Hand-over after my visit to the joiners' buying group.

They want a rotary screw air compressor for small joinery and repair workshops. The piston machines there can't run through a shift, and nobody can talk beside them. The group would take 1,500 a year.

- **Air:** 600 l/min of free air at 10 bar, all day, in rooms of up to 40 °C with wood dust about. The sites keep their own air cooler, dryer, filters and receiver, so hot air with traces of oil is acceptable.
- **Supply:** 400 V, three phases, 50 Hz, fused at 16 A.
- **Place:** a floor patch of 750 × 750 mm with an aisle round it, below a window sill at 1,100 mm. Nothing may stick out of that space.
- **Carrying:** some machines go down cellar stairs on a climbing trolley rated for 140 kg, without oil. Elsewhere a forklift takes them, on forks 100 mm wide and 40 mm thick.
- **Fixing:** four M10 bolts, into the floor or a receiver's platform.
- **Air connection:** G3/4 female.
- **Noise:** 75 dB(A) at most, 1 m away.
- **Safety:** electrics to EN 60204-1. It must be possible to padlock the machine off. A 12 mm test finger must not reach moving or live parts.
- **Service:** one person changes oil and filters while the machine stays bolted down.
- **Cost:** 2,800 euros ex works, or the group stays with piston machines.

For whoever takes this on: we are a sheet-metal and machining firm. We have no profile grinder, and our deburring drum takes only small plates.

---

## What 600 l/min at 10 bar asks for

Ideal adiabatic compression takes 3.5 × 100 kPa × 0.01 m³/s × (11^0.286 − 1) = 3.4 kW. A 5.5 kW motor is enough if airend, belt and fan together reach 3.4 / 5.5 = 62%; their losses must be worked out before release. The motor draws about 10.2 A, which suits 16 A fuses; a 7.5 kW motor would draw about 14 A and leave little reserve. Starting straight on the line would pull several times the running current, so the motor starts in star, unloaded, and changes to delta.

The other load cases are:

- 12 bar in the pressure parts, where the safety valve opens
- 750 N of belt pull on the airend
- 18 N m at the motor shaft (5,500 W / 304 rad/s), with a peak of 54 N m
- a 40 °C room

## Choices that shape the machine

| Question | Chosen | Alternative, and why it loses |
|---|---|---|
| Cooling the compression | Oil injected into the rotors | Dry rotors: one stage from 20 °C to 10 bar would reach 293 K × 1.98 = 580 K, about 310 °C |
| Drive | V-belt, pulleys 180 and 100 | Direct coupling: 0.153 l a turn × 2,900 rpm sweeps only 444 l/min. Larger rotors cost more machining |
| Airend | Above the motor, 277 mm between shafts | Beside it: half motor 100 + centres 277 + half airend 111 + separator head 188 = 676 mm. That leaves 74 mm of the 750 for walls, linings and every gap |
| Cabinet | Folded sheet that carries itself, with outer panels, doors and roof of aluminium | A welded tube frame with panels adds mass and welding |
| Vessel ends | Flat, turned from plate | Dished ends are lighter, but need forming tools and a welded boss for each port |

The belt gives 2,900 × 1.8 = 5,220 rpm, and the rotors sweep 0.153 × 5,220 = 799 l/min. The brief's 600 l/min is 75% of that.

## A base that is also the air duct

Dusty air enters through a washable foam mat on the base. It passes along the base, up through slots in the deck and past the motor. A fan on the motor shaft blows it into a rear plenum, through the oil cooler and out of the roof.

Two tunnels for the forks run through the base, 127 mm wide and 62.5 mm high inside. Covered hatches at the four corners let a ratchet reach the M10 bolts.

Foam linings 12 mm thick and four rubber mounts are there to cut the noise, which hasn't been measured yet.

## Keeping the belt tight

Motor, drive plate and airend form one unit on the mounts, so the belt's pull stays inside it. The airend slides in slots, 15 mm down to fit the belt and 12 mm up to tension it. It hangs on an M8 stud, where the belt adds 750 N / 32.8 mm² = 23 MPa. Three clamp bolts then hold it.

## Rotors without a profile grinder

The male rotor has four lobes and the female six, on shafts 45 mm apart. We buy the pair ready ground to our drawing. Milling the lobes ourselves on five axes would take an estimated 334 + 290 minutes a pair, and at 1,500 pairs that is 15,600 machine hours a year. The pair has 0.04 mm of play in the mesh, which costs some leakage.

Angular contact bearings take the gas thrust. A ground shim sets each rotor 0.04 mm off the discharge wall, and a dial gauge proves 0.03 to 0.05 mm.

## Separating and cooling the oil

The vessel is a tube of 146 × 4 mm. At 12 bar its hoop stress is 1.2 × 138 / (2 × 4) = 21 MPa, against a yield point of 355 MPa. The flat ends, ports and welds still have to be calculated for that pressure. Its top is 19 mm thick because the M8 holes for the separator head are drilled 15 mm deep and must stay blind. The vessel holds 4.8 l, about half of it oil.

One aluminium head carries both spin-on cans, the thermostat and the minimum pressure valve. That valve's spring presses 85 N on a 16 mm seat: 85 / 201 mm² = 0.42 MPa, or 4.2 bar, which keeps oil flowing when the line is empty.

The cooler has ten tubes in two passes. Its estimated 128 W/K should hold the oil 55 K over a warm room.

## Pieces and how we make them at 1,500 a year

| Pieces | Material | Process | What it asks of the shape |
|---|---|---|---|
| Base, front frame | Steel DC01, 1 to 2 mm | Laser, brake, powder | Inside bends of one thickness; bare earthing faces |
| Outer panels, doors, roof | Aluminium 5754, 1.5 mm | Laser, brake, powder | The same; only aluminium parts welded on |
| Partition, electrical box, console, gear plate | Galvanised DX51D | Laser, brake where folded | No coating; clinch nuts for threads |
| Drive plate and foot | S235, 3 and 5 mm | Laser, brake, weld, zinc | Room beside the plate for fillet welds |
| Rotor housing, bearing cover | Cast iron | Sand cast, machined | 1.5° draft, 2.5 mm stock |
| Separator head, elbow, end and seal covers | Aluminium A356 | Gravity die cast, machined | 2.5° draft, 1.5 mm stock |
| Vessel | P355 | Sawn, turned, welded | Bevelled ends for full penetration |
| Cooler | Aluminium | Extruded tubes, folded fins, milled tanks, brazed | A slot in the tank over each tube |
| Fan; air filter; control housings | PA6-GF30; PP; ABS V0 | Injection moulded | Draft and even walls |
| Linings, most sponge seals | Foam | Die cut | Flat outlines |

Sharp edges shed powder coating. Every blank that gets it is therefore brushed on both sides to round its edges by 0.3 mm. Most don't fit our drum, so an outside shop brushes them between laser and brake.

We buy the rotor pair, motor, belt, bearings, shaft seal, spin-on cans, hoses, fittings, safety valve and switchgear.

## Order of assembly

1. Weld base, drive plate and vessel; braze the cooler. Fit the front frame and its electrics.
2. Build the airend: rotors, bearing cover, shims, thrust bearings, end cover, seal, then elbow and inlet valve.
3. Set plate and motor on the mounts, add the airend, fit and tension the belt.
4. Fit vessel, separator head, pipes and hoses.
5. Fit the partition with the cooler, connect cables and tubes, then fit the fan and duct floor.
6. Hang the doors and connect their earth wires, test the electrics, fill with oil, and close the cabinet.

## Check against the brief

| Target | Verdict |
|---|---|
| 600 l/min at 10 bar | To be tested; 799 l/min swept |
| All day at 40 °C | To be tested; oil estimated at 95 °C, trip at 110 °C. So is how soon wood dust clogs mat and cooler |
| 16 A supply | Met on rating, about 10.2 A for the motor; starting current to be tested |
| 750 × 750 × 1,100 mm | Met: 657 × 646 × 960 over knobs, cable gland, grid and screw heads |
| 140 kg without oil | Not shown yet: pieces 137 kg + cables and hoses 1.6 kg = 138.6 kg, only 1.4 kg under the limit on partly estimated masses, to be confirmed by weighing. Our own budget of 128 kg is missed by 10.6 kg |
| Forks 100 × 40 mm | Met: 127 × 62.5 clear |
| Four M10 bolts | Met: 11 mm holes, 530 × 564 apart |
| G3/4 female | Met |
| 75 dB(A) | To be tested |
| EN 60204-1 | To be tested; every door and the airend have their own earth wire |
| Padlock | Met: the main switch has 8 mm padlock holes |
| 12 mm finger | Met on the drawing: slots in roof and deck are 8 mm wide, and panels need a tool or key |
| Oil and filters with the machine bolted down | Met: separator, oil filter, filler and drain valve are behind the service door, the air filter behind the side panel |
| 2,800 euros | Not costed. The catalogue motor and belt, folded cabinet, flat vessel ends and bought cans serve it |

The trade-offs I accept or leave open:

- **Mass:** with outer panels, doors and roof of 1 mm steel the machine would weigh 146.6 kg, about 7 kg too much for the stair trolley. The flat vessel ends weigh only about 5 kg together, so the saving is in the panels. They are 1.5 mm aluminium, and so are the studs, pegs and bracket welded to them: 2.1 m² × (7.85 − 4.05) kg/m² = 8 kg. That leaves 146.6 − 8 = 138.6 kg, partly on estimated masses, so a finished machine must be weighed before any goes on the trolley. Our own budget stays open: to save the 10.6 kg, base, front frame, partition and electrical box, about 24 kg of steel, must become aluminium half as thick again, with the parts welded to them. That saves at least 24 × (1 − 4.05 / 7.85) = 12 kg and would also give the trolley a reserve, but their strength must be checked first. Aluminium panels cost more and hold back less noise, so the 75 dB(A) test must be run with them.
- **Rotor price:** no rotor maker has priced the ground pairs yet, so they remain a threat to the cost. Before any release that price must go into a costing of the whole machine.
- **Hot air:** there is no aftercooler, so the site's own cooler is essential.
- **Belt change:** the fan sits on the free end of the motor shaft and must come off first.

design.py (build123d, millimetres) builds the pieces and their assembly, and ends with product, the parts list, where each made piece names the folder of its shop programs. Its other words: bodies: what moves as one, the first standing still; joins: how the copies of a body hold; joints: a tree, each at 0 in the pose drawn; stops: copies that meet at the end of a range; couples: gears, screws, belts and cables; followers: pushed along until they touch; springs: their two ends; order: each copy with the way it comes from, and how far; show: about six seconds of the product at work; yearly: how many are made in a year; spec: the ratings, loads, sizes and flows of such a product; drives: what moves each axis; tools: tool points with their payload; harnesses: wires and cables with their ends, holds and runs, cut to length; fills: oil, gas, sand, potting or vacuum in a vessel, not drawn. Part 1 of 8:

FILE: design.py
"""Belt-driven, oil-injected screw air compressor: 5.5 kW, 10 bar, 400 V, 50 Hz.

The front door is at -x, the fan plenum at +x, the screwed side panel at -y and the service door at +y.
"""
import math
from collections import namedtuple
from functools import cache

from build123d import *


X, Y, Z = Vector(1, 0, 0), Vector(0, 1, 0), Vector(0, 0, 1)
HERE, CUT = Location(), Mode.SUBTRACT


def at(point, way=Z, x=None):
    """A place whose z axis points along way."""
    return Plane(point, x_dir=x, z_dir=way).location


def lift(height):
    return Pos(0, 0, height)


def behind(seat, grip):
    """The place on the other side of a wall, facing away from it."""
    return seat * lift(-grip) * Rot(180, 0, 0)


def about(size):
    return -size / 2, size / 2


def pattern(seat, width, height):
    return [seat * Pos(u * width / 2, v * height / 2) for u in (-1, 1) for v in (-1, 1)]


def facing(way, x, spots):
    """Seats at (y, z) on a face across x."""
    return [at((x, y, z), way) for y, z in spots]


def under(spot, depth=0):
    return [at((*spot, -depth), -Z)]


# ---------------------------------------------------------------- sizes: threads and holes

G18, G14, G38, G12, G34 = (9.73, 0.907), (13.16, 1.337), (16.66, 1.337), (20.96, 1.814), (26.44, 1.814)  # ISO 228: diameter, pitch
M12, M17, M20, M22, M24, M30, M40, UNF34 = (12, 1), (17, 1), (20, 1.5), (22, 1.5), (24, 1.5), (30, 1.5), (40, 1.5), (19.05, 1.588)
M4, M5, M6, M8, M16 = (4, 0.7), (5, 0.8), (6, 1), (8, 1.25), (16, 1.5)
CORE = {M5: 4.2, M6: 5, M8: 6.8, M22: 20.5, M24: 22.5, M30: 28.5, UNF34: 17.5, G18: 8.8, G14: 11.8, G38: 15.3, G12: 19.15, G34: 24.65}  # tap drills
CLEAR = {3: 3.4, 4: 4.5, 5: 5.5, 6: 6.6, 8: 9, 10: 11}
POINT, CENTRE_POINT = (math.tan(math.radians(angle)) / 2 for angle in (20, 60))  # heights of a 140 degree drill point and a 60 degree centre, in diameters
RELIEF_W, RELIEF_UNDER, RING_SEAT_OVER = 3, 2.3, 0.7  # DIN 76 relief behind a thread; an O-ring in it seals in a seat over the thread's size
CLINCH, STANDOFF_HOLE = {3: (4.2, 6.3, 1.5), 4: (5.4, 7.9, 2), 5: (6.4, 8.7, 2), 6: (8.75, 11, 4)}, 8.75  # self-clinching nuts: hole, body, height
WELD_NUT = (10.5, 14, 5.6)  # DIN 929 M8: hole, spanner, height over the sheet
CORD, GROOVE_W, GROOVE_H = 2, 2.6, 1.5  # O-rings are squeezed by a quarter
GASKET_T, WASHER_T = 0.5, 1.6
SEAT_SEAL_T, SEAT_SQUEEZE = 2, 0.3  # rubber washers, buttoned onto both poppets
HEX_BEVEL = (0.48, 0.6, 0.07)  # inner radius, outer radius and drop, in widths across flats
DRAFT, DIE_DRAFT, CAST_R = 1.5, 2.5, 2
SAND_STOCK, DIE_STOCK = 2.5, 1.5  # left on castings for machining

Step = namedtuple("Step", "tool d depth pitch", defaults=(0, 0))  # one tool's share of a drilling; a drilling is its seats, then its steps


def drill(d, depth):
    return Step("drill", d, depth)


def counterbore(d, depth):
    return Step("counterbore", d, depth)


def countersink(d, depth=0):
    return Step("countersink", d, depth)


def bored(d, depth):
    return Step("bore", d, depth), countersink(d + 1)


def reamed(d, depth):
    return drill(round(d - 0.2, 1), depth + 1), countersink(d + 0.8), Step("ream", d, depth)


def centre_hole(d):
    return drill(d / 2, d), Step("centre", d)


def tap(size, depth):
    return Step("tap", size[0], depth, size[1])


def port(size, depth, drilled=0):
    """A tapped hole with a chamfered mouth; if blind, it is drilled two pitches deeper."""
    return drill(CORE[size], drilled or depth + math.ceil(2 * size[1])), countersink(size[0] + 0.5), tap(size, depth)


def sealed_port(size, depth, drilled):
    """A tapped valve bore with a flat floor and a seat for the O-ring of its plug."""
    return counterbore(CORE[size], drilled), counterbore(size[0] + RING_SEAT_OVER, RELIEF_W), countersink(size[0] + RING_SEAT_OVER + 0.8), tap(size, depth)


# ---------------------------------------------------------------- sizes: cabinet

LENGTH, HEIGHT = 630, 955
WIDTH = 600
END, SIDE = LENGTH / 2, WIDTH / 2
DECK, ROOF_H, DOOR_T, REAR_RETURN = 240, 25, 25, 23.5
BASE_T, FRAME_T, PANEL_T, COVER_T, FOAM_T = 2, 1.5, 1.5, 1, 12  # inside bend radii are one thickness; outer panels, doors and roof are aluminium of PANEL_T
EDGE_BREAK = 0.3  # blanks that are powder coated are brushed on both sides before folding, which rounds their cut edges so much
EAVE = HEIGHT - ROOF_H
WALL_H, CEILING = EAVE - DECK, HEIGHT - PANEL_T
MID_Z = DECK + WALL_H / 2
SEAM, PANEL_GAP = 1, 2
PANEL_RIM, RIM, FRAME_RIM = 15, 25, 27  # folded edges
FRAME_X, PARTITION_X = -283, 129  # faces toward the front
FRAME_NOTCH, FRAME_INSET = (18, 6), PANEL_T + 3  # room for the side panel's rims and for its grommets
POST_X, SERVICE_END = -143, 122  # the service opening
SIDE_SCREW_X, SIDE_SCREW_ZS = 145, (MID_Z - 330, MID_Z + 330)
BAFFLE_X = 105
FORK_W, FORK_H, FORK_YS = 130, 64, (-170, 170)  # tunnels for the forks of a lift truck
SOLE, FLOOR_W, FLOOR_Z = SIDE - FORK_YS[1] - FORK_W / 2 - 0.5, 2 * FORK_YS[1] - FORK_W - 1, 30  # soles and floor shut the intake duct beside and between the tunnels
SILL_L, SILL_H = 560, 24  # the rear panel's foot is screwed to it from outside
BEAM_W, BEAM_H, BEAMS = 54, 40, [Pos(x, 0, DECK - BASE_T) for x in (-130, 50)]  # under the feet of drive and vessel
DECK_SLOT, DECK_SLOT_PITCH = (90, 8), 12  # cooling air rises beside the motor and under the electrical box
DECK_SLOTS = [Pos(x, y + k * DECK_SLOT_PITCH, DECK) for x, y, count in ((-203, -272, 19), (-30, -272, 23), (-203, 16, 21)) for k in range(count)]
SIDE_LINING, PLENUM_LINING, REAR_LINING, ROOF_LINING = (374, 660), (122, 660), (560, 640), (348, 580)
DOOR_LINING, POST_LINING, DUCT_LINING = (190, 660), (128, 104), (320, 130)
ROOF_SLOT, ROOF_SLOT_PITCH, ROOF_SLOTS = (64, 8), (72, 12), (2, 36)

FRAME, PARTITION = Pos(FRAME_X, 0, DECK), Pos(PARTITION_X, 0, DECK)
SIDE_PANEL, SERVICE_DOOR = Pos(0, -SIDE, DECK), Pos(0, SIDE, DECK)
FRONT_DOOR, REAR_PANEL, ROOF = Pos(-END, 0, DECK), Pos(END, 0, DECK), lift(HEIGHT)
BASE_END, BAFFLE, BASE_ENDS = Pos(END, 0, 0), Pos(BAFFLE_X, 0, 0), {"rear": HERE, "front": Rot(0, 0, 180)}
# A hatch at each corner of the base lets a ratchet onto the anchor bolt there; the rear ones also reach the outlet's hose and tube, and the supply gland.
HATCHES = [at((END, y, 150), X, Y) for y in about(370)]
HATCH, HATCH_COVER, HATCH_HOLES = (160, 116), (180, 156), (86, 136)

HINGE_SIZE, HINGE_HOLES, HINGE_T = 50, 30, 4
DOOR_PIN, SERVICE_PIN = (FRAME_X - END + DOOR_T) / 2, POST_X + SEAM
HINGE_ZS = (MID_Z - 220, MID_Z + 180)
DOOR_HINGES = [at((DOOR_PIN, SIDE, z), Y, -X) for z in HINGE_ZS]  # x points to the moving leaf
SERVICE_HINGES = [at((SERVICE_PIN, SIDE, z), Y, X) for z in HINGE_ZS]
LATCH_GRIP, CAM_L, CAM_W, CAM_T, CAM_RAMP = END + FRAME_X + FRAME_T, 42, 18, 3, (6, 3.5)
SERVICE_RIM, KEEPER_W, KEEPER_LEAD = 19, 9, 6  # the keeper's slot widens where the cam enters
DOOR_LATCH, SERVICE_LATCH = at((-END, -240, MID_Z), -X, -Y), at((98, SIDE, MID_Z), Y, X)  # x along the shut cam
DOOR_SWITCH, SWITCH_L, MAGNET = at((PARTITION_X, 262, 800), -X, Z), 40, (16, 20)  # the service door's interlock, set by its two nuts
SWITCH_TIP, SWITCH_GAP = DOOR_SWITCH * lift(16), 5  # the actuator faces the switch on its axis; it is sure to close within 8
DOOR_MAGNET, MAGNET_BRACKET = at((SWITCH_TIP * lift(SWITCH_GAP + MAGNET[1])).position, X, Y), (30, 24)  # the actuator's back; its bracket's width and foot
SPONGE_W, SPONGE_T, SPONGE_SQUEEZE, DOOR_LIP, LIP_RELIEF = 12, 10, 3, 10, 90  # the doors' lips and rims press into sponge strips
PEG_HOLE = 9
PEGS = [at((FRAME_X + 15, PANEL_T - SIDE, z), Y) for z in (MID_Z - 250, MID_Z + 250)]

# ---------------------------------------------------------------- sizes: intake and outlet in the base

GRID_X, WIRE_D, WIRE_R, SET_DOWN = -115.5, 3, 6, 0.3  # crossed wires sink into each other as they are welded
RIB_PITCH, RIBS, RIB_ZS, RIB_FOOT = 61, 6, (15, 221), 13.5
BOW_SPAN, BOW_ZS, BOW_LEG, STILE_ZS = 324, (37, 130, 199, 219), 21, (35, 223)
MAT_W, MAT_H, MAT_ROOM = 320, 218, 10  # the bows squeeze the mat
INTAKE_WINDOW = (51, 186)
BOW_Y = -SIDE - MAT_ROOM - WIRE_D / 2
RIB_SPOTS = [Pos((k - (RIBS - 1) / 2) * RIB_PITCH, SET_DOWN - WIRE_D) for k in range(RIBS)]  # from the middle of a bow
STILE_SPOTS = [Pos(s * (BOW_SPAN / 2 + WIRE_D - SET_DOWN), MAT_ROOM) for s in (-1, 1)]
MAT_Z = RIB_ZS[0] + WIRE_D / 2 + MAT_H / 2
BOW_HOLES = [at((GRID_X + s * BOW_SPAN / 2, -SIDE, z), -Y) for z in BOW_ZS for s in (-1, 1)]
OUTLET = at((233, BASE_T - SIDE, 195), -Y, X)  # on the inner face of the wall
OUTLET_D, OUTLET_NOSE, OUTLET_TAIL, OUTLET_SQUARE = 40, 8, 44, 60
SENSING_TAP = at((2 - OUTLET_D / 2, 0, -20), -X, -Z)
OUTLET_FLANGE, OUTLET_FLANGE_T = 78, 6
OUTLET_PORTS = {
    "air outlet": ([lift(OUTLET_NOSE)], *port(G34, 17)),  # G3/4 port, ISO 228
    "hose port": ([behind(HERE, OUTLET_TAIL)], *port(G12, 15, OUTLET_TAIL - 8)),
    "sensing port": ([SENSING_TAP], counterbore(16, 0), *port(G18, 12, 14)),
}

# ---------------------------------------------------------------- sizes: drive

PLATE_X, PLATE_T, PLATE_RIM = 78, 3, 29  # PLATE_X: the face that motor and airend bear on
PLATE_YS = (-216, -4)
PLATE_TOP, TAB_TOP, TAB_HOLE = 789, 824, (64, 815)
SHAFT_Y = -130
MOTOR_Z, MOTOR_H, CENTRES = 405, 100, 277
AIREND_Z = MOTOR_Z + CENTRES
MOUNT_D, MOUNT_H, MOUNT_STUD, MOUNT_X = 40, 30, 20, 65
FOOT_W, FOOT_T, FOOT_REACH = 38, 5, 22
PLATE_Y = sum(PLATE_YS) / 2
MOTOR, AIREND = Pos(PLATE_X, SHAFT_Y, MOTOR_Z), Pos(0, SHAFT_Y, AIREND_Z)
DRIVE_PLATE = Pos(PLATE_X + PLATE_T, PLATE_Y, DECK + MOUNT_H + FOOT_T)
MOTOR_SPIGOT, MOTOR_CIRCLE, MOTOR_FLANGE, MOTOR_SHAFT, MOTOR_SHAFT_L = 110, 130, 160, 28, 60  # IEC 100 B14
MOTOR_FEET, MOTOR_FEET_SPAN, MOTOR_FOOT_T = (-63, -203), 160, 13  # IEC 100L
COWL_D, COWL_XS, MOTOR_BODY_END = 197, (-338, -211), -52
STATOR_D, MOTOR_FIN, MOTOR_FIN_PITCH, MOTOR_FINS, FOOT_SCREW_XS, EARTHING_XS = 154, 3, 13.5, 7, (-178, -93), (-190, -168)
TERMINAL_XS, TERMINAL_H, TERMINAL_OUT, GLAND_PITCH = (-153, -50), 110, 146, 50
POST_AF, POST_H = 19, MOTOR_Z - MOTOR_H - DECK - MOUNT_H
POST_HOLES = {"mount thread": ([behind(HERE, 0)], *port(M8, MOUNT_STUD + 2, POST_H + 2)), "foot thread": ([lift(POST_H)], countersink(M8[0] + 0.5), tap(M8, 11))}
CLAMP_WASHER = (8.4, 23, 4)  # DIN 6340
PLATE_MOUNTS = [Pos(MOUNT_X, y, DECK) for y in (PLATE_YS[0] - FOOT_REACH, PLATE_YS[1] + FOOT_REACH)]
MOTOR_MOUNTS = [Pos(PLATE_X + MOTOR_FEET[1], SHAFT_Y + s * MOTOR_FEET_SPAN / 2, DECK) for s in (-1, 1)]
MOTOR_KEY, ROTOR_KEY = (8, 7, 50, 4), (6, 6, 18, 3.5)  # DIN 6885: width, height, length, depth in the shaft
BELT_X, PULLEY_W, BIG_DATUM, SMALL_DATUM = 101, 20, 180, 100
PULLEY_FACE, ROTOR_KEY_X = BELT_X + PULLEY_W / 2, BELT_X - 2
V_WIDTH, V_ABOVE, V_DEPTH, BELT_H = 11, 2.75, 13.75, 10  # SPA groove, ISO 4183
BIG_HUB_D, SMALL_HUB_D, HUB_GRIP, PULLEY_WEB, PULLEY_RIM = 46, 34, 13, 8, 20
HUB_NOSE = (34, 2)  # bears on the shaft's shoulder and stands the hub off the end shield
BIG_VEE, SMALL_VEE = 38, 34
SLACKEN, TIGHTEN = 15, 12  # travel of the airend in its slots: to fit the belt, and to take up its tolerance and stretch
PULLEY_COVER, PULLEY_COVER_SIZE, PULLEY_HATCH_D = at((PARTITION_X + FRAME_T + COVER_T, SHAFT_Y, AIREND_Z), X), 150, 135  # the hatch passes belt, puller, pulley and seal cover
FAN_D, FAN_X, FAN_RING, FAN_HUB_D, FAN_H = 264, 134, 43, 84, 53
FAN_BLADES, FAN_WALL, FAN_BORE, FAN_EYE, SPACER_AF = 7, 3, 17, 250, 36
SPACER_L, SPACER_SOCKET, SPACER_NOSE = FAN_X + FAN_H - PULLEY_FACE, PLATE_X + MOTOR_SHAFT_L + 1 - PULLEY_FACE, 16
SPACER_SLOT = SPACER_SOCKET - 4
BLADE_FOOT, BLADE_ARC, BLADE_CAMBER, BLADE_LEAN, FAN_DRAFT = 12, 40, 0.4, 4, 0.7  # inlet and outlet angles of 11 and 24 degrees at the tip
BLADE_ENDS = ((FAN_HUB_D / 2, -2, 33, 3.6, 2), (FAN_D / 2 - 3.4, 4, 28, 1.9, 1))  # root and tip: radius, reach into the wall, rise, thickness along the axis, fillet
BLADE_PROFILE, FAN_SEAT, FAN_RIB = (0.6, 1, 1, 0.85, 0.6), 10, 1.8  # shares of that thickness from the leading edge on
MOTOR_AXIS = MOTOR * at((0, 0, 0), X, Z)  # x toward the key

# ---------------------------------------------------------------- sizes: airend, y and z from the male rotor's axis

ROTOR_GAP, MALE_LOBES, FEMALE_LOBES = 45, 4, 6
LOBE_H, LOBE_FOOT, WRAP = 11, 1.5, 300  # over and under the male pitch circle; 0.153 l a turn
LEADING, TRAILING = (14, 2), (8.5, 3)  # ellipses of the generating rack: half width, centre under the pitch line
# The rotors are bought as a pair, ready ground to these sizes, for want of a profile grinder
FLANK_PLAY, TIP_PLAY = 0.02, 0.05  # off each rotor's profile, which leaves 0.04 in the mesh; between crests and bores
DISCHARGE_PLAY, INLET_PLAY = 0.04, 0.2
MALE_PITCH_R = ROTOR_GAP * MALE_LOBES / (MALE_LOBES + FEMALE_LOBES)
MALE_D, FEMALE_D = (round(2 * (crest - FLANK_PLAY + TIP_PLAY), 2) for crest in (MALE_PITCH_R + LOBE_H, ROTOR_GAP - MALE_PITCH_R + LOBE_FOOT))  # the housing's bores
HOUSING_XS, BARREL_R, COLLAR_X, RIB_X, FLANGE_X, BOSS_R = (-78, 52), 34.5, -50, 24, 37, 10
CHAMBER_X, COVER_X, SLEEVE_END, TAIL_END = -40, 72, 88, -98
NU204, NU203, NU202 = (20, 47, 14), (17, 40, 12), (15, 35, 11)  # bore, outside, width; 7203 as NU203
SEAT_FIT, SLEEVE_PLAY = 0.01, 0.06  # k5 under the inner rings; room for the sleeve's adhesive
TAIL_SEAT = HOUSING_XS[0] + 2 * NU203[2]
# Behind its roller bearing each rotor has two 7203 face to face, with their outer rings radially free. The inner one takes the gas thrust;
# a wave spring on the outer one keeps the rotor against it, and so off the discharge wall, when there is none.
THRUST_SPACER = (17.1, 24, 1)  # DIN 988, between the inner rings: it parts the outer rings, so that the spring's force goes through both rows of balls
THRUST_XS, THRUST_BORE = (HOUSING_XS[0], HOUSING_XS[0] - THRUST_SPACER[2] - NU203[2]), NU203[1] + 1
THRUST_OUT, CONTACT_ANGLE = THRUST_XS[0] - THRUST_XS[1], 40
WAVE_SPRING, WAVES, WAVE_ROOM = (33, 39.5, 0.6), 4, 2  # 3 high when free: 240 N, against 60 N from mesh and belt
WAVE_PRESS = 0.2
TAIL_NECK, MALE_NECK, FEMALE_NECK, NECK_PLAY, DRIVE_END_D = 22, 26, 20, 0.5, 19
SEAL, SEAL_X, SEAL_COVER_T, LOCK_NUT = (25, 35, 7), 78, 10, (28, 5)
END_COVER_T, END_COVER_H = 11, 28
END_BOLTS = [(-37, 0), (-16, -33), (61, -33), (82, 0), (61, 33), (-16, 33)]
COVER_BOLTS = [(-42, 0), (-22, -62), (60, -52), (87, 0), (63, 40), (-18, 40)]
COVER_PINS, DOWEL, DOWEL_IN = [(-31, -30), (75, -28)], (6, 20), 11
EAR_BOLTS = [(-18, -49), (5, -49)]  # on both sides of the oil way
SEAL_BOLTS = [*EAR_BOLTS, (36, -32), (66, -12), (57, 21), (16, 28), (-21, 21), (-28, -12)]  # all round bearings, oil way and grooves
SEAL_RIM, WINDOW_PLAY = [(0, 0, 36.5), *((*bolt, 6.5) for bolt in EAR_BOLTS), (ROTOR_GAP, 0, 30.5)], 2  # the seal cover's corners: y, z, radius; its room in the drive plate
SEAL_PINS, SEAL_DOWEL, SEAL_DOWEL_IN = [(-30, 5), (68, 5)], (4, 10), 5.5  # centre the seal on the drive bearing
DOWEL_SLOT = (1, 0.02)  # each cover takes its first dowel in a reamed hole and its second in a slot: room along their line, and across it
COVER_PIN_DEPTH, SEAL_SLOT_DEPTH = DOWEL[1] - DOWEL_IN + 0.3, SEAL_DOWEL[1] - SEAL_DOWEL_IN + 0.3
CLAMP_BOLTS = [(-62, 10), (48, -74), (97, 14)]
TENSION_AT, TENSION_LUG, TENSION_L, TENSION_IN = (64, -42), 45, 110, 20  # a stud, set in thread lock
INLET_X, INLET_Z, INLET_SQUARE, INLET_BORE, INLET_SCREWS = 18, 50, 66, 46, 48
SUMP_XS, SUMP_YS, SUMP_Z, SUMP_STEPS = (-78, -2), (-33, 74), -82, ((-56, -18), (-38, 56))  # the block under the barrel
DISCHARGE_X, DISCHARGE_D, DISCHARGE_TOP = -37, 22, -31
# The axial discharge port's lower edge follows both flanks as a lobe space has shrunk 4.5 times; its horn lets the last oil out. y, z, radius
DISCHARGE_PORT = [(7, -17, 3), (15, -19.5, 6), (22.5, -18.5, 6), (28.5, -22, 4), (39, -16, 3), (32.5, -10.5, 8), (31, -1, 2.7), (24, -9.5, 3), (15.5, -7.5, 3)]
DISCHARGE_DEPTH, PORT_LIP, THROAT, THROAT_ZS = 9, 3.5, (8, 19), (-46, -15.5)  # the cored throat behind the port's lip
OIL_PORT, SCAVENGE_PORT, GALLERY_AT = (-18, 60), (-36, -21), (-7, -46)
GALLERY_END, BEARING_FEED = at((HOUSING_XS[0], *GALLERY_AT), -X), at((TAIL_SEAT + 3, GALLERY_AT[0], SUMP_Z), -Z)
CROSS_WAY, IDLE_PORT, IDLE_SINK = at((OIL_PORT[0], 71, GALLERY_AT[1]), Y), at((10, 55, 40), Y, X), 15
ELBOW_D, ELBOW_BORE, ELBOW_DROP, ELBOW_END, RISER_X, RISER_D, RISER_TOP = 30, 18, 18, -141, -104, 29, 13  # from the discharge port
ELBOW_BOLTS, ELBOW_FLANGE_T, ELBOW_BOSS_H = [(-27, 21), (-27, -21), (25, 0)], 6, 16
AIREND_EARTH = at((HOUSING_XS[0], 43, -60), -X, Y)  # on the bare machined face under the end cover
MALE, FEMALE = at((0, 0, 0), X, Y), at((0, ROTOR_GAP, 0), X, Y)
INLET = AIREND * Pos(INLET_X, ROTOR_GAP / 2, INLET_Z)
ELBOW = AIREND * Pos(DISCHARGE_X, ROTOR_GAP / 2, SUMP_Z)
ROTOR_SPOTS, INLET_SEAT = [(0, 0), (ROTOR_GAP, 0)], AIREND.inverse() * INLET
# The shim is the sum of DISCHARGE_PLAY, the step between the roller bearing's rings with the rotor against the discharge wall, and the step between the rings of
# that rotor's own inner 7203, gauged under the spring's force. With lock nut and spring load on, a dial gauge on the shaft's end proves the play: 0.03 to 0.05.
SHIM, CIRCLIP = (17.1, 24, 0.5), (14.3, 19, 1)  # the middle grade; DIN 471 15
MALE_END, FEMALE_END, TAIL_RELIEF = PULLEY_FACE - 1, COVER_X + 2.5, (15.4, THRUST_XS[1] - 0.5, THRUST_XS[1] + 1.5)
COVER_FLANGE_X, PAD_R, LAND_OVER = COVER_X - 5.5, 11, 5  # the land is milled so far past the seal cover
INLET_LEAD = (ROTOR_GAP / 2, 24, 11)  # from the inlet bore to the axial port: y, z, radius
PORT_R, PORT_W, PORT_DEPTH, PORT_START, PORT_SWEEP = 23, 10, 3, 25, 215  # the axial inlet port is open while the lobe spaces grow
FACE_SEAL = [(0, 0, 33), (ROTOR_GAP, 0, 33), (*INLET_LEAD[:2], INLET_LEAD[2] + 4)]
FACE_GROOVE_W, GALLERY_RING, INLET_RING, ELBOW_RING = 2.5, 11, INLET_BORE + 4, DISCHARGE_D + 4
OIL_GROOVE, OIL_GROOVE_ENDS = (3, 1.5), [(-5, -20), (ROTOR_GAP - 4, -14)]
JET_L, JET_SLOT, JET_DEPTH, BEARING_JET, INJECTION_JET = 6, 1.5, 40, 0.8, 3  # 0.7 and 10 l/min at 7 bar
OIL_SEAT, SCAVENGE_SEAT = (at((*spot, SUMP_Z), -Z) for spot in (OIL_PORT, SCAVENGE_PORT))
COVER_OIL_SEAT = at((HOUSING_XS[1], *GALLERY_AT), -X)
JET_WELL = (drill(CORE[G18], JET_DEPTH - 0.5), tap(M8, JET_DEPTH + JET_L + 2))
HOUSING_BORES = {
    "male rotor bore": (facing(X, HOUSING_XS[1], ROTOR_SPOTS[:1]), Step("bore", MALE_D, HOUSING_XS[1] - CHAMBER_X)),
    "female rotor bore": (facing(X, HOUSING_XS[1], ROTOR_SPOTS[1:]), Step("bore", FEMALE_D, HOUSING_XS[1] - CHAMBER_X)),
    "bearing seats": (facing(-X, HOUSING_XS[0], ROTOR_SPOTS), Step("bore", NU203[1], 2 * NU203[2]), countersink(THRUST_BORE - 0.3, NU203[2]),
                      counterbore(NU203[1] - 6, 2 * NU203[2] + 2), drill(TAIL_NECK + NECK_PLAY, CHAMBER_X - HOUSING_XS[0] + 1)),
    "room round the thrust bearings": (facing(-X, HOUSING_XS[0], ROTOR_SPOTS), counterbore(THRUST_BORE, NU203[2])),
    "inlet": ([INLET_SEAT], counterbore(INLET_BORE, INLET_Z - 14)),
}
HOUSING_PORTS = {
    "discharge way": (under((DISCHARGE_X, ROTOR_GAP / 2), -SUMP_Z), counterbore(DISCHARGE_D, DISCHARGE_TOP - SUMP_Z)),
    "oil injection": ([OIL_SEAT], *port(G14, 14), *JET_WELL, drill(CORE[M8], JET_DEPTH + JET_L + 4), drill(4.5, 61)),
    "bearing feed": ([BEARING_FEED], countersink(G18[0] + 0.5), tap(G18, 9), *JET_WELL, drill(CORE[M8], 69)),
    "scavenge return": ([SCAVENGE_SEAT], *port(G18, 9), drill(5.5, 65)),
    "oil gallery": ([GALLERY_END, behind(COVER_OIL_SEAT, 0)], drill(6, 66)),
    "gallery plug": ([GALLERY_END], *port(G18, 9)),
    "way to the gallery": ([CROSS_WAY], counterbore(14, 0), *port(G18, 14, 18), drill(CORE[M8], CROSS_WAY.position.Y - GALLERY_AT[0] + 1)),
    "seat of the idle valve": ([IDLE_PORT * lift(IDLE_SINK)], counterbore(18, IDLE_SINK)),
    "idle air": ([IDLE_PORT], *port(G18, 16, 19)),
    "bearing drain": (facing(-X, HOUSING_XS[0], [(ROTOR_GAP / 2, 17)]), drill(4, CHAMBER_X - HOUSING_XS[0] + 4)),
}
HOUSING_SCREWS = {
    "end cover screws": (facing(-X, HOUSING_XS[0], END_BOLTS), *port(M6, 15)),
    "bearing cover screws": (facing(X, HOUSING_XS[1], COVER_BOLTS), *port(M6, 14)),
    "dowels": (facing(X, HOUSING_XS[1], COVER_PINS), *reamed(DOWEL[0], DOWEL_IN)),
    "inlet screws": (pattern(INLET_SEAT, INLET_SCREWS, INLET_SCREWS), *port(M5, 11.5)),
    "elbow screws": ([at((DISCHARGE_X + x, ROTOR_GAP / 2 + y, SUMP_Z), -Z) for x, y in ELBOW_BOLTS], *port(M6, 11)),
    "earth screw": ([AIREND_EARTH], *port(M6, 12)),
}
COUNTERBORE = (11, 7)
COVER_HOLES = {
    **{f"{name} bearing seat": (facing(X, COVER_X, [spot]), *bored(*size[1:]), counterbore(neck + 4, COVER_X - HOUSING_XS[1] + 0.5))
       for name, spot, size, neck in zip(("drive", "idler"), ROTOR_SPOTS, (NU204, NU202), (MALE_NECK, FEMALE_NECK))},
    "cover screws": (facing(X, COVER_X, COVER_BOLTS), counterbore(*COUNTERBORE), drill(CLEAR[6], COVER_X - HOUSING_XS[1] + 0.5)),
    "clamp threads": (facing(X, PLATE_X, CLAMP_BOLTS), *port(M8, 18)),
    "seal cover screws": (facing(X, COVER_X, SEAL_BOLTS), *port(M5, 11)),
    "seal cover dowels": (facing(X, COVER_X, SEAL_PINS), *reamed(SEAL_DOWEL[0], SEAL_DOWEL_IN)),
    "dowel": (facing(-X, HOUSING_XS[1], COVER_PINS[:1]), *reamed(DOWEL[0], COVER_PIN_DEPTH)),
    "oil way": ([COVER_OIL_SEAT], *port(M8, JET_L + 3), drill(OIL_GROOVE[0] - 0.5, COVER_X - HOUSING_XS[1])),
    "tension thread": ([Pos(*TENSION_AT, TENSION_LUG)], *port(M8, 24)),
}
MALE_ENDS = {"centre": (under((0, 0), -TAIL_END), *centre_hole(5)), "pulley bolt": ([lift(MALE_END)], *port(M8, 19))}
FEMALE_ENDS = {"centre": ([*under((0, 0), -TAIL_END), lift(FEMALE_END)], *centre_hole(5))}
SEAL_SEAT = SEAL_X + SEAL[2] - COVER_X - GASKET_T
SEAL_COVER_HOLES = {
    "seal seat": (facing(-X, 0, ROTOR_SPOTS[:1]), *bored(SEAL[1], SEAL_SEAT), counterbore(SEAL[0] + 2, SEAL_SEAT + 3)),
    "room for the circlip": (facing(-X, 0, ROTOR_SPOTS[1:]), counterbore(24, 2.5)),
    "screws": (facing(-X, 0, SEAL_BOLTS), drill(CLEAR[5], SEAL_COVER_T + 0.5)),
    "dowel": (facing(-X, 0, SEAL_PINS[:1]), *reamed(SEAL_DOWEL[0], SEAL_COVER_T + 0.5)),
}
END_COVER_HOLES = {
    "room for bearing and spring": (facing(X, 0, ROTOR_SPOTS), counterbore(THRUST_BORE, THRUST_OUT), counterbore(WAVE_SPRING[1] + 0.2, THRUST_OUT + WAVE_ROOM - GASKET_T)),
    "screws": (facing(X, 0, END_BOLTS), drill(CLEAR[6], END_COVER_T + 0.5)),
}
SENSOR_SEAT, RISER_SEAT = at((ELBOW_END, 0, -ELBOW_DROP), -X, Y), Pos(RISER_X, 0, RISER_TOP)
ELBOW_PORTS = {
    "sensor port": ([SENSOR_SEAT], *port(G12, 15), drill(ELBOW_BORE, 3 - ELBOW_END)),
    "hose port": ([RISER_SEAT], *port(G12, 15), drill(ELBOW_BORE - 1, RISER_TOP + ELBOW_DROP)),
    "discharge way": ([HERE], drill(ELBOW_BORE + 2, ELBOW_DROP - 1)),
    "screws": ([at((*bolt, -ELBOW_BOSS_H), -Z) for bolt in ELBOW_BOLTS], counterbore(COUNTERBORE[0], 0), drill(CLEAR[6], ELBOW_BOSS_H + 0.5)),
}

# ---------------------------------------------------------------- sizes: inlet valve and air filter

GUIDE_T, DOME_FLANGE_T, DOME_D, DOME_H, NECK_D, NECK_H = 7, 4, 56, 18, 32, 22
# Suction pulls the shut poppet open with 38 N, which 1.2 bar on the post overcomes. The idle valve's nozzle of 2.5 against the blow-off orifice keeps 2 bar there: 64 N.
NECK_BORE, SEAT_Z, POPPET_LIFT, POST_D, POST_TOP, POPPET_ROOF = 29, 21, 7, 20, 25, 33
PILOT_Y, PILOT_H, INLET_SPRING_Z, POST_PLAY = 58, 17, 9, 0.08
NECK_TAPER = 0.01  # the dome's neck follows the draft of the filter bowl
FILTER = INLET * lift(GUIDE_T + DOME_H + 3)
BOWL_D, BOWL_ZS, BOWL_RIM_D, BOWL_H, LID_D, FILTER_H, FILTER_WALL = 84, (22, 30, 85), 94, 102, 100, 114, 2
SNORKEL, SNORKEL_L, SNORKEL_DS, SNORKEL_RIBS, SNORKEL_PITCH = at((-48, 0, 65), -X), 48, (33, 26, 21), 5, 8
ELEMENT_Z, CAP_T, CLIP_ZS, SNORKEL_SPIGOT, BEAD, BEAD_R, BEAD_Z = 32, 6, (4, 13), 5, 0.8, 25, BOWL_H - 3
ELEMENT_D, ELEMENT_BORE, ELEMENT_H, PLEATS = 64, NECK_D + 1, FILTER_H - FILTER_WALL - ELEMENT_Z, 24  # the soft cap is stretched by 1 on the bowl's spigot
PILOT_PAD, BALL_D, DOME_SQUARE, DOME_CORNER = 24, 4, INLET_SQUARE - 4, 7
PILOT_NOSE = at((0, PILOT_Y + PILOT_PAD / 2, GUIDE_T / 2), Y)
PILOT_WAY = {"pilot way": ([PILOT_NOSE], counterbore(3.5, 40), counterbore(3, PILOT_NOSE.position.Y))}
GUIDE_HOLES = {
    "air holes": ([Rot(0, 0, 45 * k) * Pos(0, 17.2, GUIDE_T) for k in range(1, 8)], drill(11, GUIDE_T + 0.5)),
    "spring room": ([lift(POST_TOP)], counterbore(8.5, POST_TOP - INLET_SPRING_Z), drill(4, POST_TOP - 2.2)),
    "solenoid port": ([Pos(0, PILOT_Y, PILOT_H)], *port(G18, 8.5), drill(4, PILOT_H - 3)),
    "screws": (pattern(lift(GUIDE_T), INLET_SCREWS, INLET_SCREWS), drill(CLEAR[5], GUIDE_T + 0.5)),
    "ball seat": ([PILOT_NOSE], *reamed(BALL_D - 0.1, 1.5 * BALL_D)),
}
DOME_HOLES = {"screws": (pattern(behind(HERE, 0), INLET_SCREWS, INLET_SCREWS), drill(CLEAR[5], DOME_FLANGE_T + 0.5))}
POPPET_ZS, POPPET_D, CUP_D = (GUIDE_T + POPPET_LIFT, POPPET_ROOF + 2), NECK_BORE + 4, POST_D + 2
BLOW_OFF = {"blow-off orifice": ([lift(POPPET_ZS[1])], drill(1.5, 3))}

# ---------------------------------------------------------------- sizes: vessel and separator head

VESSEL_X, VESSEL_D, VESSEL_ZS = -54, 146, (296, 654)
VESSEL_Y, VESSEL_T, VESSEL_FLOOR_T, VESSEL_TOP_T, VESSEL_SPIGOT, WELD_BEVEL = 150, 4, 20, 19, 3, 6  # 4.8 l
SHELL_L, END_SPIGOT_D = VESSEL_ZS[1] - VESSEL_ZS[0] - VESSEL_FLOOR_T - VESSEL_TOP_T + 2 * VESSEL_SPIGOT, VESSEL_D - 2 * VESSEL_T - 1
LEG_T, LEG_X, LEG_FOOT, LEG_BOLT = 4, 64, 38, 90
LEG_W, LEG_TOP, LEG_BOLT_SPAN = 116, 54, 90
VESSEL, HEAD = Pos(VESSEL_X, VESSEL_Y, VESSEL_ZS[0]), Pos(VESSEL_X, VESSEL_Y, VESSEL_ZS[1])
SHELL = VESSEL * lift(VESSEL_FLOOR_T - VESSEL_SPIGOT)
NOZZLE_D, NOZZLE_HOLE, NOZZLE_THREAD, SIGHT_L, FILLER_L = 36, 36.4, 17, 36, 62
SIGHT, SIGHT_WINDOW, WINDOW_SEAT = VESSEL * at((0, VESSEL_D / 2 + 28, 182), Y), (21, 5), 2
FILLER_ROOT, FILLER_LEAN, FILLER_OUT = 245, 55, 40
FILLER = VESSEL * Pos(0, VESSEL_D / 2, FILLER_ROOT) * Rot(-FILLER_LEAN, 0, 0) * lift(FILLER_OUT)
CALMER_D, CALMER_T, CALMER_Z = 126, 1.5, 208  # the baffle over the sump
# Places on the head count from the vessel's axis and top.
HEAD_XS, HEAD_YS, PAD_D, PAD_TOP, VALVE_Z = (-56, 86), (-88, 100), 78, 68, 24
PIPE_BOSS_TOP, BOLT_BOSS_TOP, SPIGOT_SEAT, MOAT, MOAT_FLOOR = 62, 40, 65, (34, 60), 32  # the moat feeds a can all round
CAN_D, SEPARATOR_H, OIL_FILTER_H = 76, 133, 123
SEPARATOR_AT, OIL_FILTER_AT, CAN_FEED = (-12, -45), (-12, 55), 23
WET_AT, WET_D = (SEPARATOR_AT[0], SEPARATOR_AT[1] + CAN_FEED), 14
SWIRL_AT, DIP_AT, SAFETY_AT, DRAIN_AT = (46, 0), (24, 47), (42, -38), (-18, 35)
SWIRL_D, DIP_D, TUBE_SOCKET, OIL_WAY, FINDER_D, FINDER_L = 20, 12, 3, 10, 28, 45
SWIRL_TURN, DIP_L, PORT_RING = -124, 305, 17
SWIRL_DROP, SWIRL_REACH, SWIRL_R = 75, 66, 40
HEAD_BOLTS = [(-44, 5), (16, 3), (42, 32)]
THERMO_X, PIPE_YS, RETURN_Y = 66, (DIP_AT[1], 82), OIL_FILTER_AT[1] + CAN_FEED
MPV = HEAD * at((HEAD_XS[0], SEPARATOR_AT[1], VALVE_Z), -X, Y)
MPV_CAP_AF, MPV_CAP_H = 36, 22
# Piston and seat have one diameter, so that the line's pressure doesn't shift the setting.
MPV_THREAD, MPV_SKIRT, MPV_SEAT, MPV_BORE, MPV_LIFT, MPV_ROOF, SPRING_ROOM = 12, 19, 32, 16, 4, 19, 14
PISTON_TOP, PISTON_RING_Z, PISTON_RING, CHECK_ROOF, CHECK_HEAD, CHECK_STEM = -8, -13, 12.5, -10, (19, 4), (6, 10)
CHECK_NECK, CHECK_BUTTON = 6, (9, 1.5)
CAP_RING, PLUG_RING = 27.5, 21.5
PISTON_NOSE, PILOT_TOP, PISTON_GROOVE = CHECK_HEAD[1] - MPV_SEAT, PISTON_TOP + 4, MPV_BORE - 3.3
HEAD_PLUGS = [HEAD * at((HEAD_XS[1], y, VALVE_Z), X) for y in (DIP_AT[1], RETURN_Y)]
THERMOSTAT = HEAD * at((THERMO_X, HEAD_YS[1], VALVE_Z), Y)
THERMO_THREAD, THERMO_SEAT, THERMO_FLOOR, THERMO_LIFT, THERMO_PLUG = 10, 40, 59, 6, (30, 9)
BYPASS_D, OVER_TRAVEL = 12, 3  # the sleeve starts at 55 C, shuts the bypass at 69 C, and goes on into it as the wax grows hotter
WAX_D, WAX_PIN, WAX_STUD, PIN_SOCKET, PRESS_FIT, SHUTTER = 10, 4, 6.5, 5, 0.03, (16, 7)
WAX_L = THERMO_SEAT - THERMO_LIFT - THERMO_THREAD - SHUTTER[1]
# Springs: wire, outside, active coils, free length, fitted length
INLET_SPRING = (0.5, 8, 12, 34, POPPET_ROOF - INLET_SPRING_Z)  # 1.1 N: opens at 0.02 bar
VALVE_SPRING = (1.8, 13, 8, 37.5, MPV_ROOF - PISTON_TOP)  # 85 N on a seat of 16: opens at 4.2 bar
CHECK_SPRING = (0.4, 5.5, 8, 16, CHECK_ROOF - PISTON_NOSE - CHECK_STEM[1])  # 1.7 N
THERMO_SPRING = (1.2, 11, 8, 34, THERMO_FLOOR - THERMO_SEAT + THERMO_LIFT)  # 22 N
DRAIN_STEM, DRAIN_L, DRAIN_TUBE_D, BULKHEAD = at((9, 0, 18), X, Y), 44, 10, (24, 8, 22)  # the bulkhead's spanner, head and tail
DRAIN_HOLE, DRAIN_OUTLET = Pos(VESSEL_X + DRAIN_AT[0], VESSEL_Y + DRAIN_AT[1], DECK), at((VESSEL_X + DRAIN_AT[0], SIDE, 170), Y, X)  # a can stands under it
SPIGOT_IN, SPIGOT_OUT, SPIGOT_AF, COLLAR_ZS, DRY_D = 14, 16, 27, (SPIGOT_SEAT - PAD_TOP, 1), 12
STAND_PIPE_ZS, SPIGOT_BORE, SCAVENGE_AT = (-SPIGOT_IN - 10, SPIGOT_OUT + 12), 9.5, (-7.7, 0)
DELIVERY_PORT = HEAD * at((-32, HEAD_YS[0], VALVE_Z), -Y, -Z)  # on fittings, x points the way of the bend
FEED_PORT = HEAD * at((HEAD_XS[0], OIL_FILTER_AT[1], VALVE_Z), -X, -Z)
SCAVENGE_TAP = HEAD * at((HEAD_XS[0], SEPARATOR_AT[1], PAD_TOP - SPIGOT_IN - 2), -X, -Y)
VENT_TAP = HEAD * at((SEPARATOR_AT[0], HEAD_YS[0], 40), -Y, Z - X)


def on_head(*seats):
    return [HEAD.inverse() * seat for seat in seats]


def nozzle_port(length):
    return {"port": ([HERE], *port(G34, NOZZLE_THREAD, length + 4))}


FLOOR_PORTS = {"drain port": (under(DRAIN_AT), *port(G14, 13, VESSEL_FLOOR_T + 1))}
TOP_SOCKETS = {
    f"socket of the {name}": (under(spot, VESSEL_TOP_T), counterbore(d + 0.2, TUBE_SOCKET), drill(bore, VESSEL_TOP_T + 1))
    for name, spot, d, bore in (("swirl tube", SWIRL_AT, SWIRL_D, CORE[G12]), ("dip tube", DIP_AT, DIP_D, OIL_WAY), ("vortex finder", WET_AT, FINDER_D, WET_D))
}
TOP_PORTS = {
    "inlet port": ([Pos(*SWIRL_AT)], countersink(G12[0] + 0.5), tap(G12, 14)),
    "safety valve port": ([Pos(*SAFETY_AT)], *port(G14, 13, VESSEL_TOP_T + 1)),
    "head screw": ([Pos(*bolt) for bolt in HEAD_BOLTS], *port(M8, 12)),
}
HEAD_PORTS = {
    # Air: up into the separator's moat, down its spigot, through the valve and out of the near face.
    "wet air way": (under(WET_AT), drill(WET_D, MOAT_FLOOR + 4)),
    "separator spigot": ([Pos(*SEPARATOR_AT, SPIGOT_SEAT)], counterbore(CORE[M22], 16), drill(DRY_D - 0.2, SPIGOT_SEAT - VALVE_Z + 4), Step("ream", DRY_D, 22), countersink(M22[0] + 0.5), tap(M22, 13.5)),
    "pressure valve": (on_head(MPV), *sealed_port(M30, MPV_THREAD + 2.5, MPV_SEAT), drill(MPV_BORE, SEPARATOR_AT[0] - HEAD_XS[0] - 1)),
    "delivery port": (on_head(DELIVERY_PORT), *port(G12, 15), drill(13, SEPARATOR_AT[1] - HEAD_YS[0] - 8)),
    "scavenge port": (on_head(SCAVENGE_TAP), *port(G18, 9), drill(3, SEPARATOR_AT[0] - HEAD_XS[0] - 9)),
    "vent port": (on_head(VENT_TAP), *port(G18, 9), drill(4, SEPARATOR_AT[1] - HEAD_YS[0] - 4)),
    # Oil: up the dip tube to the thermostat, to and from the cooler, through the filter and out of the left face.
    "oil riser": (under(DIP_AT), drill(OIL_WAY - 1, VALVE_Z)),
    "hot oil gallery": (on_head(HEAD_PLUGS[0]), *port(G14, 9), drill(OIL_WAY, HEAD_XS[1] - DIP_AT[0] + 2)),
    "cool oil gallery": (on_head(HEAD_PLUGS[1]), *port(G14, 9), drill(OIL_WAY, HEAD_XS[1] - OIL_FILTER_AT[0] + 2)),
    "thermostat": (on_head(THERMOSTAT), *sealed_port(M24, THERMO_THREAD + 2.5, THERMO_SEAT), counterbore(BYPASS_D, THERMO_FLOOR)),
    "cooler port": ([Pos(THERMO_X, y, PIPE_BOSS_TOP) for y in PIPE_YS], *port(G38, 14), drill(OIL_WAY - 1, PIPE_BOSS_TOP - VALVE_Z - 1)),
    "filter feed": ([Pos(OIL_FILTER_AT[0], RETURN_Y, MOAT_FLOOR)], drill(OIL_WAY - 2, MOAT_FLOOR - VALVE_Z)),
    "filter spigot": ([Pos(*OIL_FILTER_AT, SPIGOT_SEAT)], *port(UNF34, 13.5, SPIGOT_SEAT - VALVE_Z + 6)),
    "injection feed": (on_head(FEED_PORT), *port(G14, 14), drill(OIL_WAY, OIL_FILTER_AT[0] - HEAD_XS[0] - 4)),
}
HEAD_SEATS = {
    "spigot seat": ([Pos(*spot, SPIGOT_SEAT) for spot in (SEPARATOR_AT, OIL_FILTER_AT)], counterbore(MOAT[0], 0)),
    "head screw": ([Pos(*bolt, BOLT_BOSS_TOP) for bolt in HEAD_BOLTS], counterbore(CORE[M22], 0), drill(CLEAR[8], BOLT_BOSS_TOP + 0.5)),
}
CAP_VENT = {"vent of the spring room": ([lift(MPV_CAP_H)], drill(2, MPV_CAP_H - MPV_ROOF + 1))}
CHECK_GUIDE = {"poppet guide": (under((0, 0), -PISTON_NOSE), counterbore(CHECK_STEM[0], CHECK_ROOF - PISTON_NOSE), countersink(CHECK_STEM[0] + 1))}
PIN_SEAT = {"pin seat": (under((0, 0), THERMO_THREAD), *reamed(WAX_PIN - PRESS_FIT, PIN_SOCKET))}
SLEEVE_THREAD = {"thread": ([lift(SHUTTER[1])], *port(M6, SHUTTER[1] + 3))}
SCAVENGE_WAY = {"scavenge way": ([Pos(*SCAVENGE_AT, SPIGOT_OUT), *under(SCAVENGE_AT, SPIGOT_IN)], drill(3, SPIGOT_OUT))}

# ---------------------------------------------------------------- sizes: oil cooler, pipes and hoses

COOLER_Z, STUB_X, PIPE_D, PIPE_T, PIPE_R = 909, 103, 15, 1.5, 30
CORE_END, CORE_L, CORE_H, TUBES, TUBE_T, TUBE_PORTS = 180, 440, 50, 10, 5, 20  # two passes of five tubes, 128 W/K; the discharge runs at 81 C, or 55 K over a room above 26 C
FIN_H, FIN_T, FIN_PITCH, FINS = 9, 0.15, 1.5, 286
CHEEK_T, CHEEK_TOP, HEADER_T, TANK_H, STUB_NOSE, STUB_D, STUB_SPIGOT = 2, 41, 3, 65, 4, 24, 16

PORT_TANK_L, RETURN_TANK_L, STUB_RISE, CHEEK_SCREWS = 64, 18, 5, (120, 32)  # stubs over the core's middle; pitch and height of the screws
CORE_W = 2 * CHEEK_T + (TUBES + 1) * FIN_H + TUBES * TUBE_T
TUBE_XS = [CHEEK_T + FIN_H + TUBE_T / 2 + k * (FIN_H + TUBE_T) for k in range(TUBES)]
COOLER = Pos(PARTITION_X + FRAME_T, CORE_END, COOLER_Z - STUB_RISE)
EXHAUST, COOLER_SEAL = (PARTITION_X + FRAME_T + CORE_W / 2, CORE_END - CORE_L / 2), (CORE_W, 18, 8)
STUBS = [at((STUB_X, VESSEL_Y + y, COOLER_Z), -X, Z) for y in PIPE_YS]
STUB_L, STUB_BORE = PARTITION_X + FRAME_T - STUB_X, 12
STUB_PORT = {"pipe port": ([HERE], *port(G38, 14), drill(STUB_BORE, STUB_L + STUB_NOSE + 4))}
# A tank has a slot over each tube and a channel across the slots of a pass. The ribs between the slots are brazed to the header, and stay it against the pressure.
TANK_SLOT, TANK_CHANNEL, TANK_DEPTH, TANK_SPINE = (8, 54), 16, 12, 30  # the spine holds the port tank's drillings
PASSES = [TUBE_XS[:TUBES // 2], TUBE_XS[TUBES // 2:]]
RETURN_WAY = at((PASSES[1][1], 0, STUB_RISE), -Y)
TANK_SEATS = [at((0, VESSEL_Y + y - CORE_END - HEADER_T, STUB_RISE), -X) for y in PIPE_YS]
TANK_PORTS = {
    "stub seat": (TANK_SEATS, *reamed(STUB_SPIGOT, STUB_NOSE + 1)),
    "feed way": (TANK_SEATS[:1], drill(STUB_BORE, PASSES[0][3])),
    "return way": (TANK_SEATS[1:], drill(STUB_BORE, RETURN_WAY.position.X + 3)),
    "way from the second pass": ([RETURN_WAY], drill(STUB_BORE + 2, TANK_SEATS[1].position.Y + 7)),
}
PIPE_PORTS = [HEAD * seat for seat in HEAD_PORTS["cooler port"][0]]
UNION_L, UNION_SEAT = 42, 20
PIPE_RISE, PIPE_REACH = COOLER_Z - VESSEL_ZS[1] - PIPE_BOSS_TOP, STUB_X - UNION_SEAT - VESSEL_X - THERMO_X
Hose = namedtuple("Hose", "thread af d bore ferrule")  # the swivel nuts' thread and spanner, the hose, and the length of its crimped ferrules
HOSES = {"Discharge": Hose(M22, 27, 26, 19, 46), "Injection": Hose(M16, 19, 17, 10, 42), "Delivery": Hose(M22, 27, 20, 13, 30)}
Adapter = namedtuple("Adapter", "hose port thread rise angle reach")  # rise to the bend, its angle, and the reach from there to the nut
INJECTION_PORT, SWIRL_PORT, NUT_GRIP = AIREND * at((*OIL_PORT, SUMP_Z), -Z, -X) * Rot(0, 0, 20), HEAD * Pos(*SWIRL_AT), 9
ADAPTERS = {
    "Riser adapter": Adapter("Discharge", ELBOW * RISER_SEAT, G12, 12, 0, 7),
    "Vessel adapter": Adapter("Discharge", SWIRL_PORT, G12, 44, 0, 7),  # lifts the nut over the head's bosses, where a spanner swings
    "Injection elbow": Adapter("Injection", INJECTION_PORT, G14, 12, 45, 15), "Feed elbow": Adapter("Injection", FEED_PORT, G14, 26, 90, 13),
    "Delivery elbow": Adapter("Delivery", DELIVERY_PORT, G12, 26, 90, 15), "Outlet adapter": Adapter("Delivery", behind(OUTLET, OUTLET_TAIL), G12, 9, 0, 4),
}
HOSE_HOLE, HOSE_GROMMETS = 38, [Pos(-80, 36, DECK), at((BAFFLE_X, 10, 100), X)]  # the nuts pass before the split grommets go in

# ---------------------------------------------------------------- sizes: electrics

BOX_BACK, BOX_YS, BOX_ZS, BOX_LIP = -161, (-10, 280), (272, 816), 21
BOX_Y, BOX_Z = sum(BOX_YS) / 2, sum(BOX_ZS) / 2
BOX_W, BOX_H = BOX_YS[1] - BOX_YS[0], BOX_ZS[1] - BOX_ZS[0]
BOX = Pos(BOX_BACK, BOX_Y, BOX_Z)
BOX_OPENING, LID_STANDOFF_L = (BOX_W - 20, BOX_H - 50), 20
BOX_LID = at((FRAME_X + FRAME_T - LID_STANDOFF_L - COVER_T, BOX_Y, BOX_Z), -X, -Y)  # its outer face
BOX_SEAL_W, LID_SEAL, BOX_SEAL = 10, (6, 4), (3, 2)  # sponge under the lid's rim and the box's side walls: free and squeezed
STANDOFF_L, GEAR_PLATE_T, GEAR_PLATE_SIZE = 10, 2, (256, 460)
GEAR_PLATE = at((BOX_BACK - STANDOFF_L - GEAR_PLATE_T, BOX_Y, BOX_Z + 16), -X, -Y)  # its front face
RAIL_L, RAIL_W, RAIL_H, DUCT = 230, 35, 7.5, (25, 40)  # EN 60715
RAILS = [GEAR_PLATE * Pos(0, v) for v in (160, 0, -150)]
DUCTS = [GEAR_PLATE * Pos(0, v) for v in (80, -85)]
# Switchgear: width, height, depth over the rail, and terminals a side
ISOLATOR, FUSE, TRANSFORMER, CONTACTOR, OVERLOAD, TERMINAL = (54, 80, 66, 4), (17.5, 80, 62, 1), (78, 84, 26, 4), (45, 77, 82, 5), (45, 70, 78, 4), (6, 50, 40, 1)
SAFETY_RELAY, PHASE_RELAY, EARTH_BAR = (22.5, 90, 110, 4), (17.5, 80, 62, 3), (20, 50, 36, 4)
FUSES, INTERLOCK = ("Fuse holder-1", "Fuse holder-2", "Control fuse holder-1"), (3, 60, 70)  # the interlock fills the gap between delta and star
SWITCHGEAR = {  # rail, place along it, size
    "Isolator-1": (0, -64, ISOLATOR), **{copy: (0, 18 * k - 27, FUSE) for k, copy in enumerate(FUSES)}, "Transformer-1": (0, 60, TRANSFORMER),
    "Overload relay-1": (1, -72, OVERLOAD), **{f"Contactor-{k}": (1, 48 * k - 72, CONTACTOR) for k in (1, 2, 3)},
    "Safety relay-1": (0, -103, SAFETY_RELAY), "Phase relay-1": (1, -105, PHASE_RELAY), "Earth bar-1": (1, 105, EARTH_BAR),
}
# The main switch's handle sits on the lid, which it holds shut while on, and stands out through the front door.
SWITCH_HANDLE = at((BOX_LID.position.X, BOX_Y - SWITCHGEAR["Isolator-1"][1], RAILS[0].position.Z), -X, -Y)
HANDLE_BEZEL, HANDLE_NECK, HANDLE_HOLE, SWITCH_SHAFT = (60, 14), 10, 68, (6, 62)
TERMINAL_START, TERMINAL_PITCH, WIRE_ENTRY, FRONT_ENTRY, TOP_TIER, END_STOP, SHOULDER = 92, 6.2, 16, 43, 70, (8, 44, 28, 1), 0.7
LAMINATION, LEG, COIL_L, STACK_ZS = (78, 65), 26, 39, (39, 73)  # EI 78 core
TERMINAL_NETS = {  # the terminal row, by the cable that ends there
    "motor 1": ("U1", "V1", "W1", "PE"), "motor 2": ("U2", "V2", "W2", "PE"), "temperature": ("T+", "T-"), "solenoid": ("LOAD", "0V", "PE"),
    "control": ("24V", "0V", "SAFE", "TRIP", "LINE", "STAR", "DELTA", "LOAD", "T+", "T-", "PE"), "service door": ("S31", "S32", "S41", "S42"),
}
TERMINAL_ROW = [(group, net) for group, nets in TERMINAL_NETS.items() for net in nets]
TERMINAL_GROUPS = {group: TERMINAL_START - (TERMINAL_ROW.index((group, nets[0])) + (len(nets) - 1) / 2) * TERMINAL_PITCH for group, nets in TERMINAL_NETS.items()}
TERMINALS = [RAILS[2] * Pos(TERMINAL_START - k * TERMINAL_PITCH, 0, RAIL_H) for k in range(len(TERMINAL_ROW))]
END_STOPS = [TERMINALS[k] * Pos(s * (TERMINAL_PITCH + END_STOP[0]) / 2, 0) for k, s in ((0, 1), (-1, -1))]
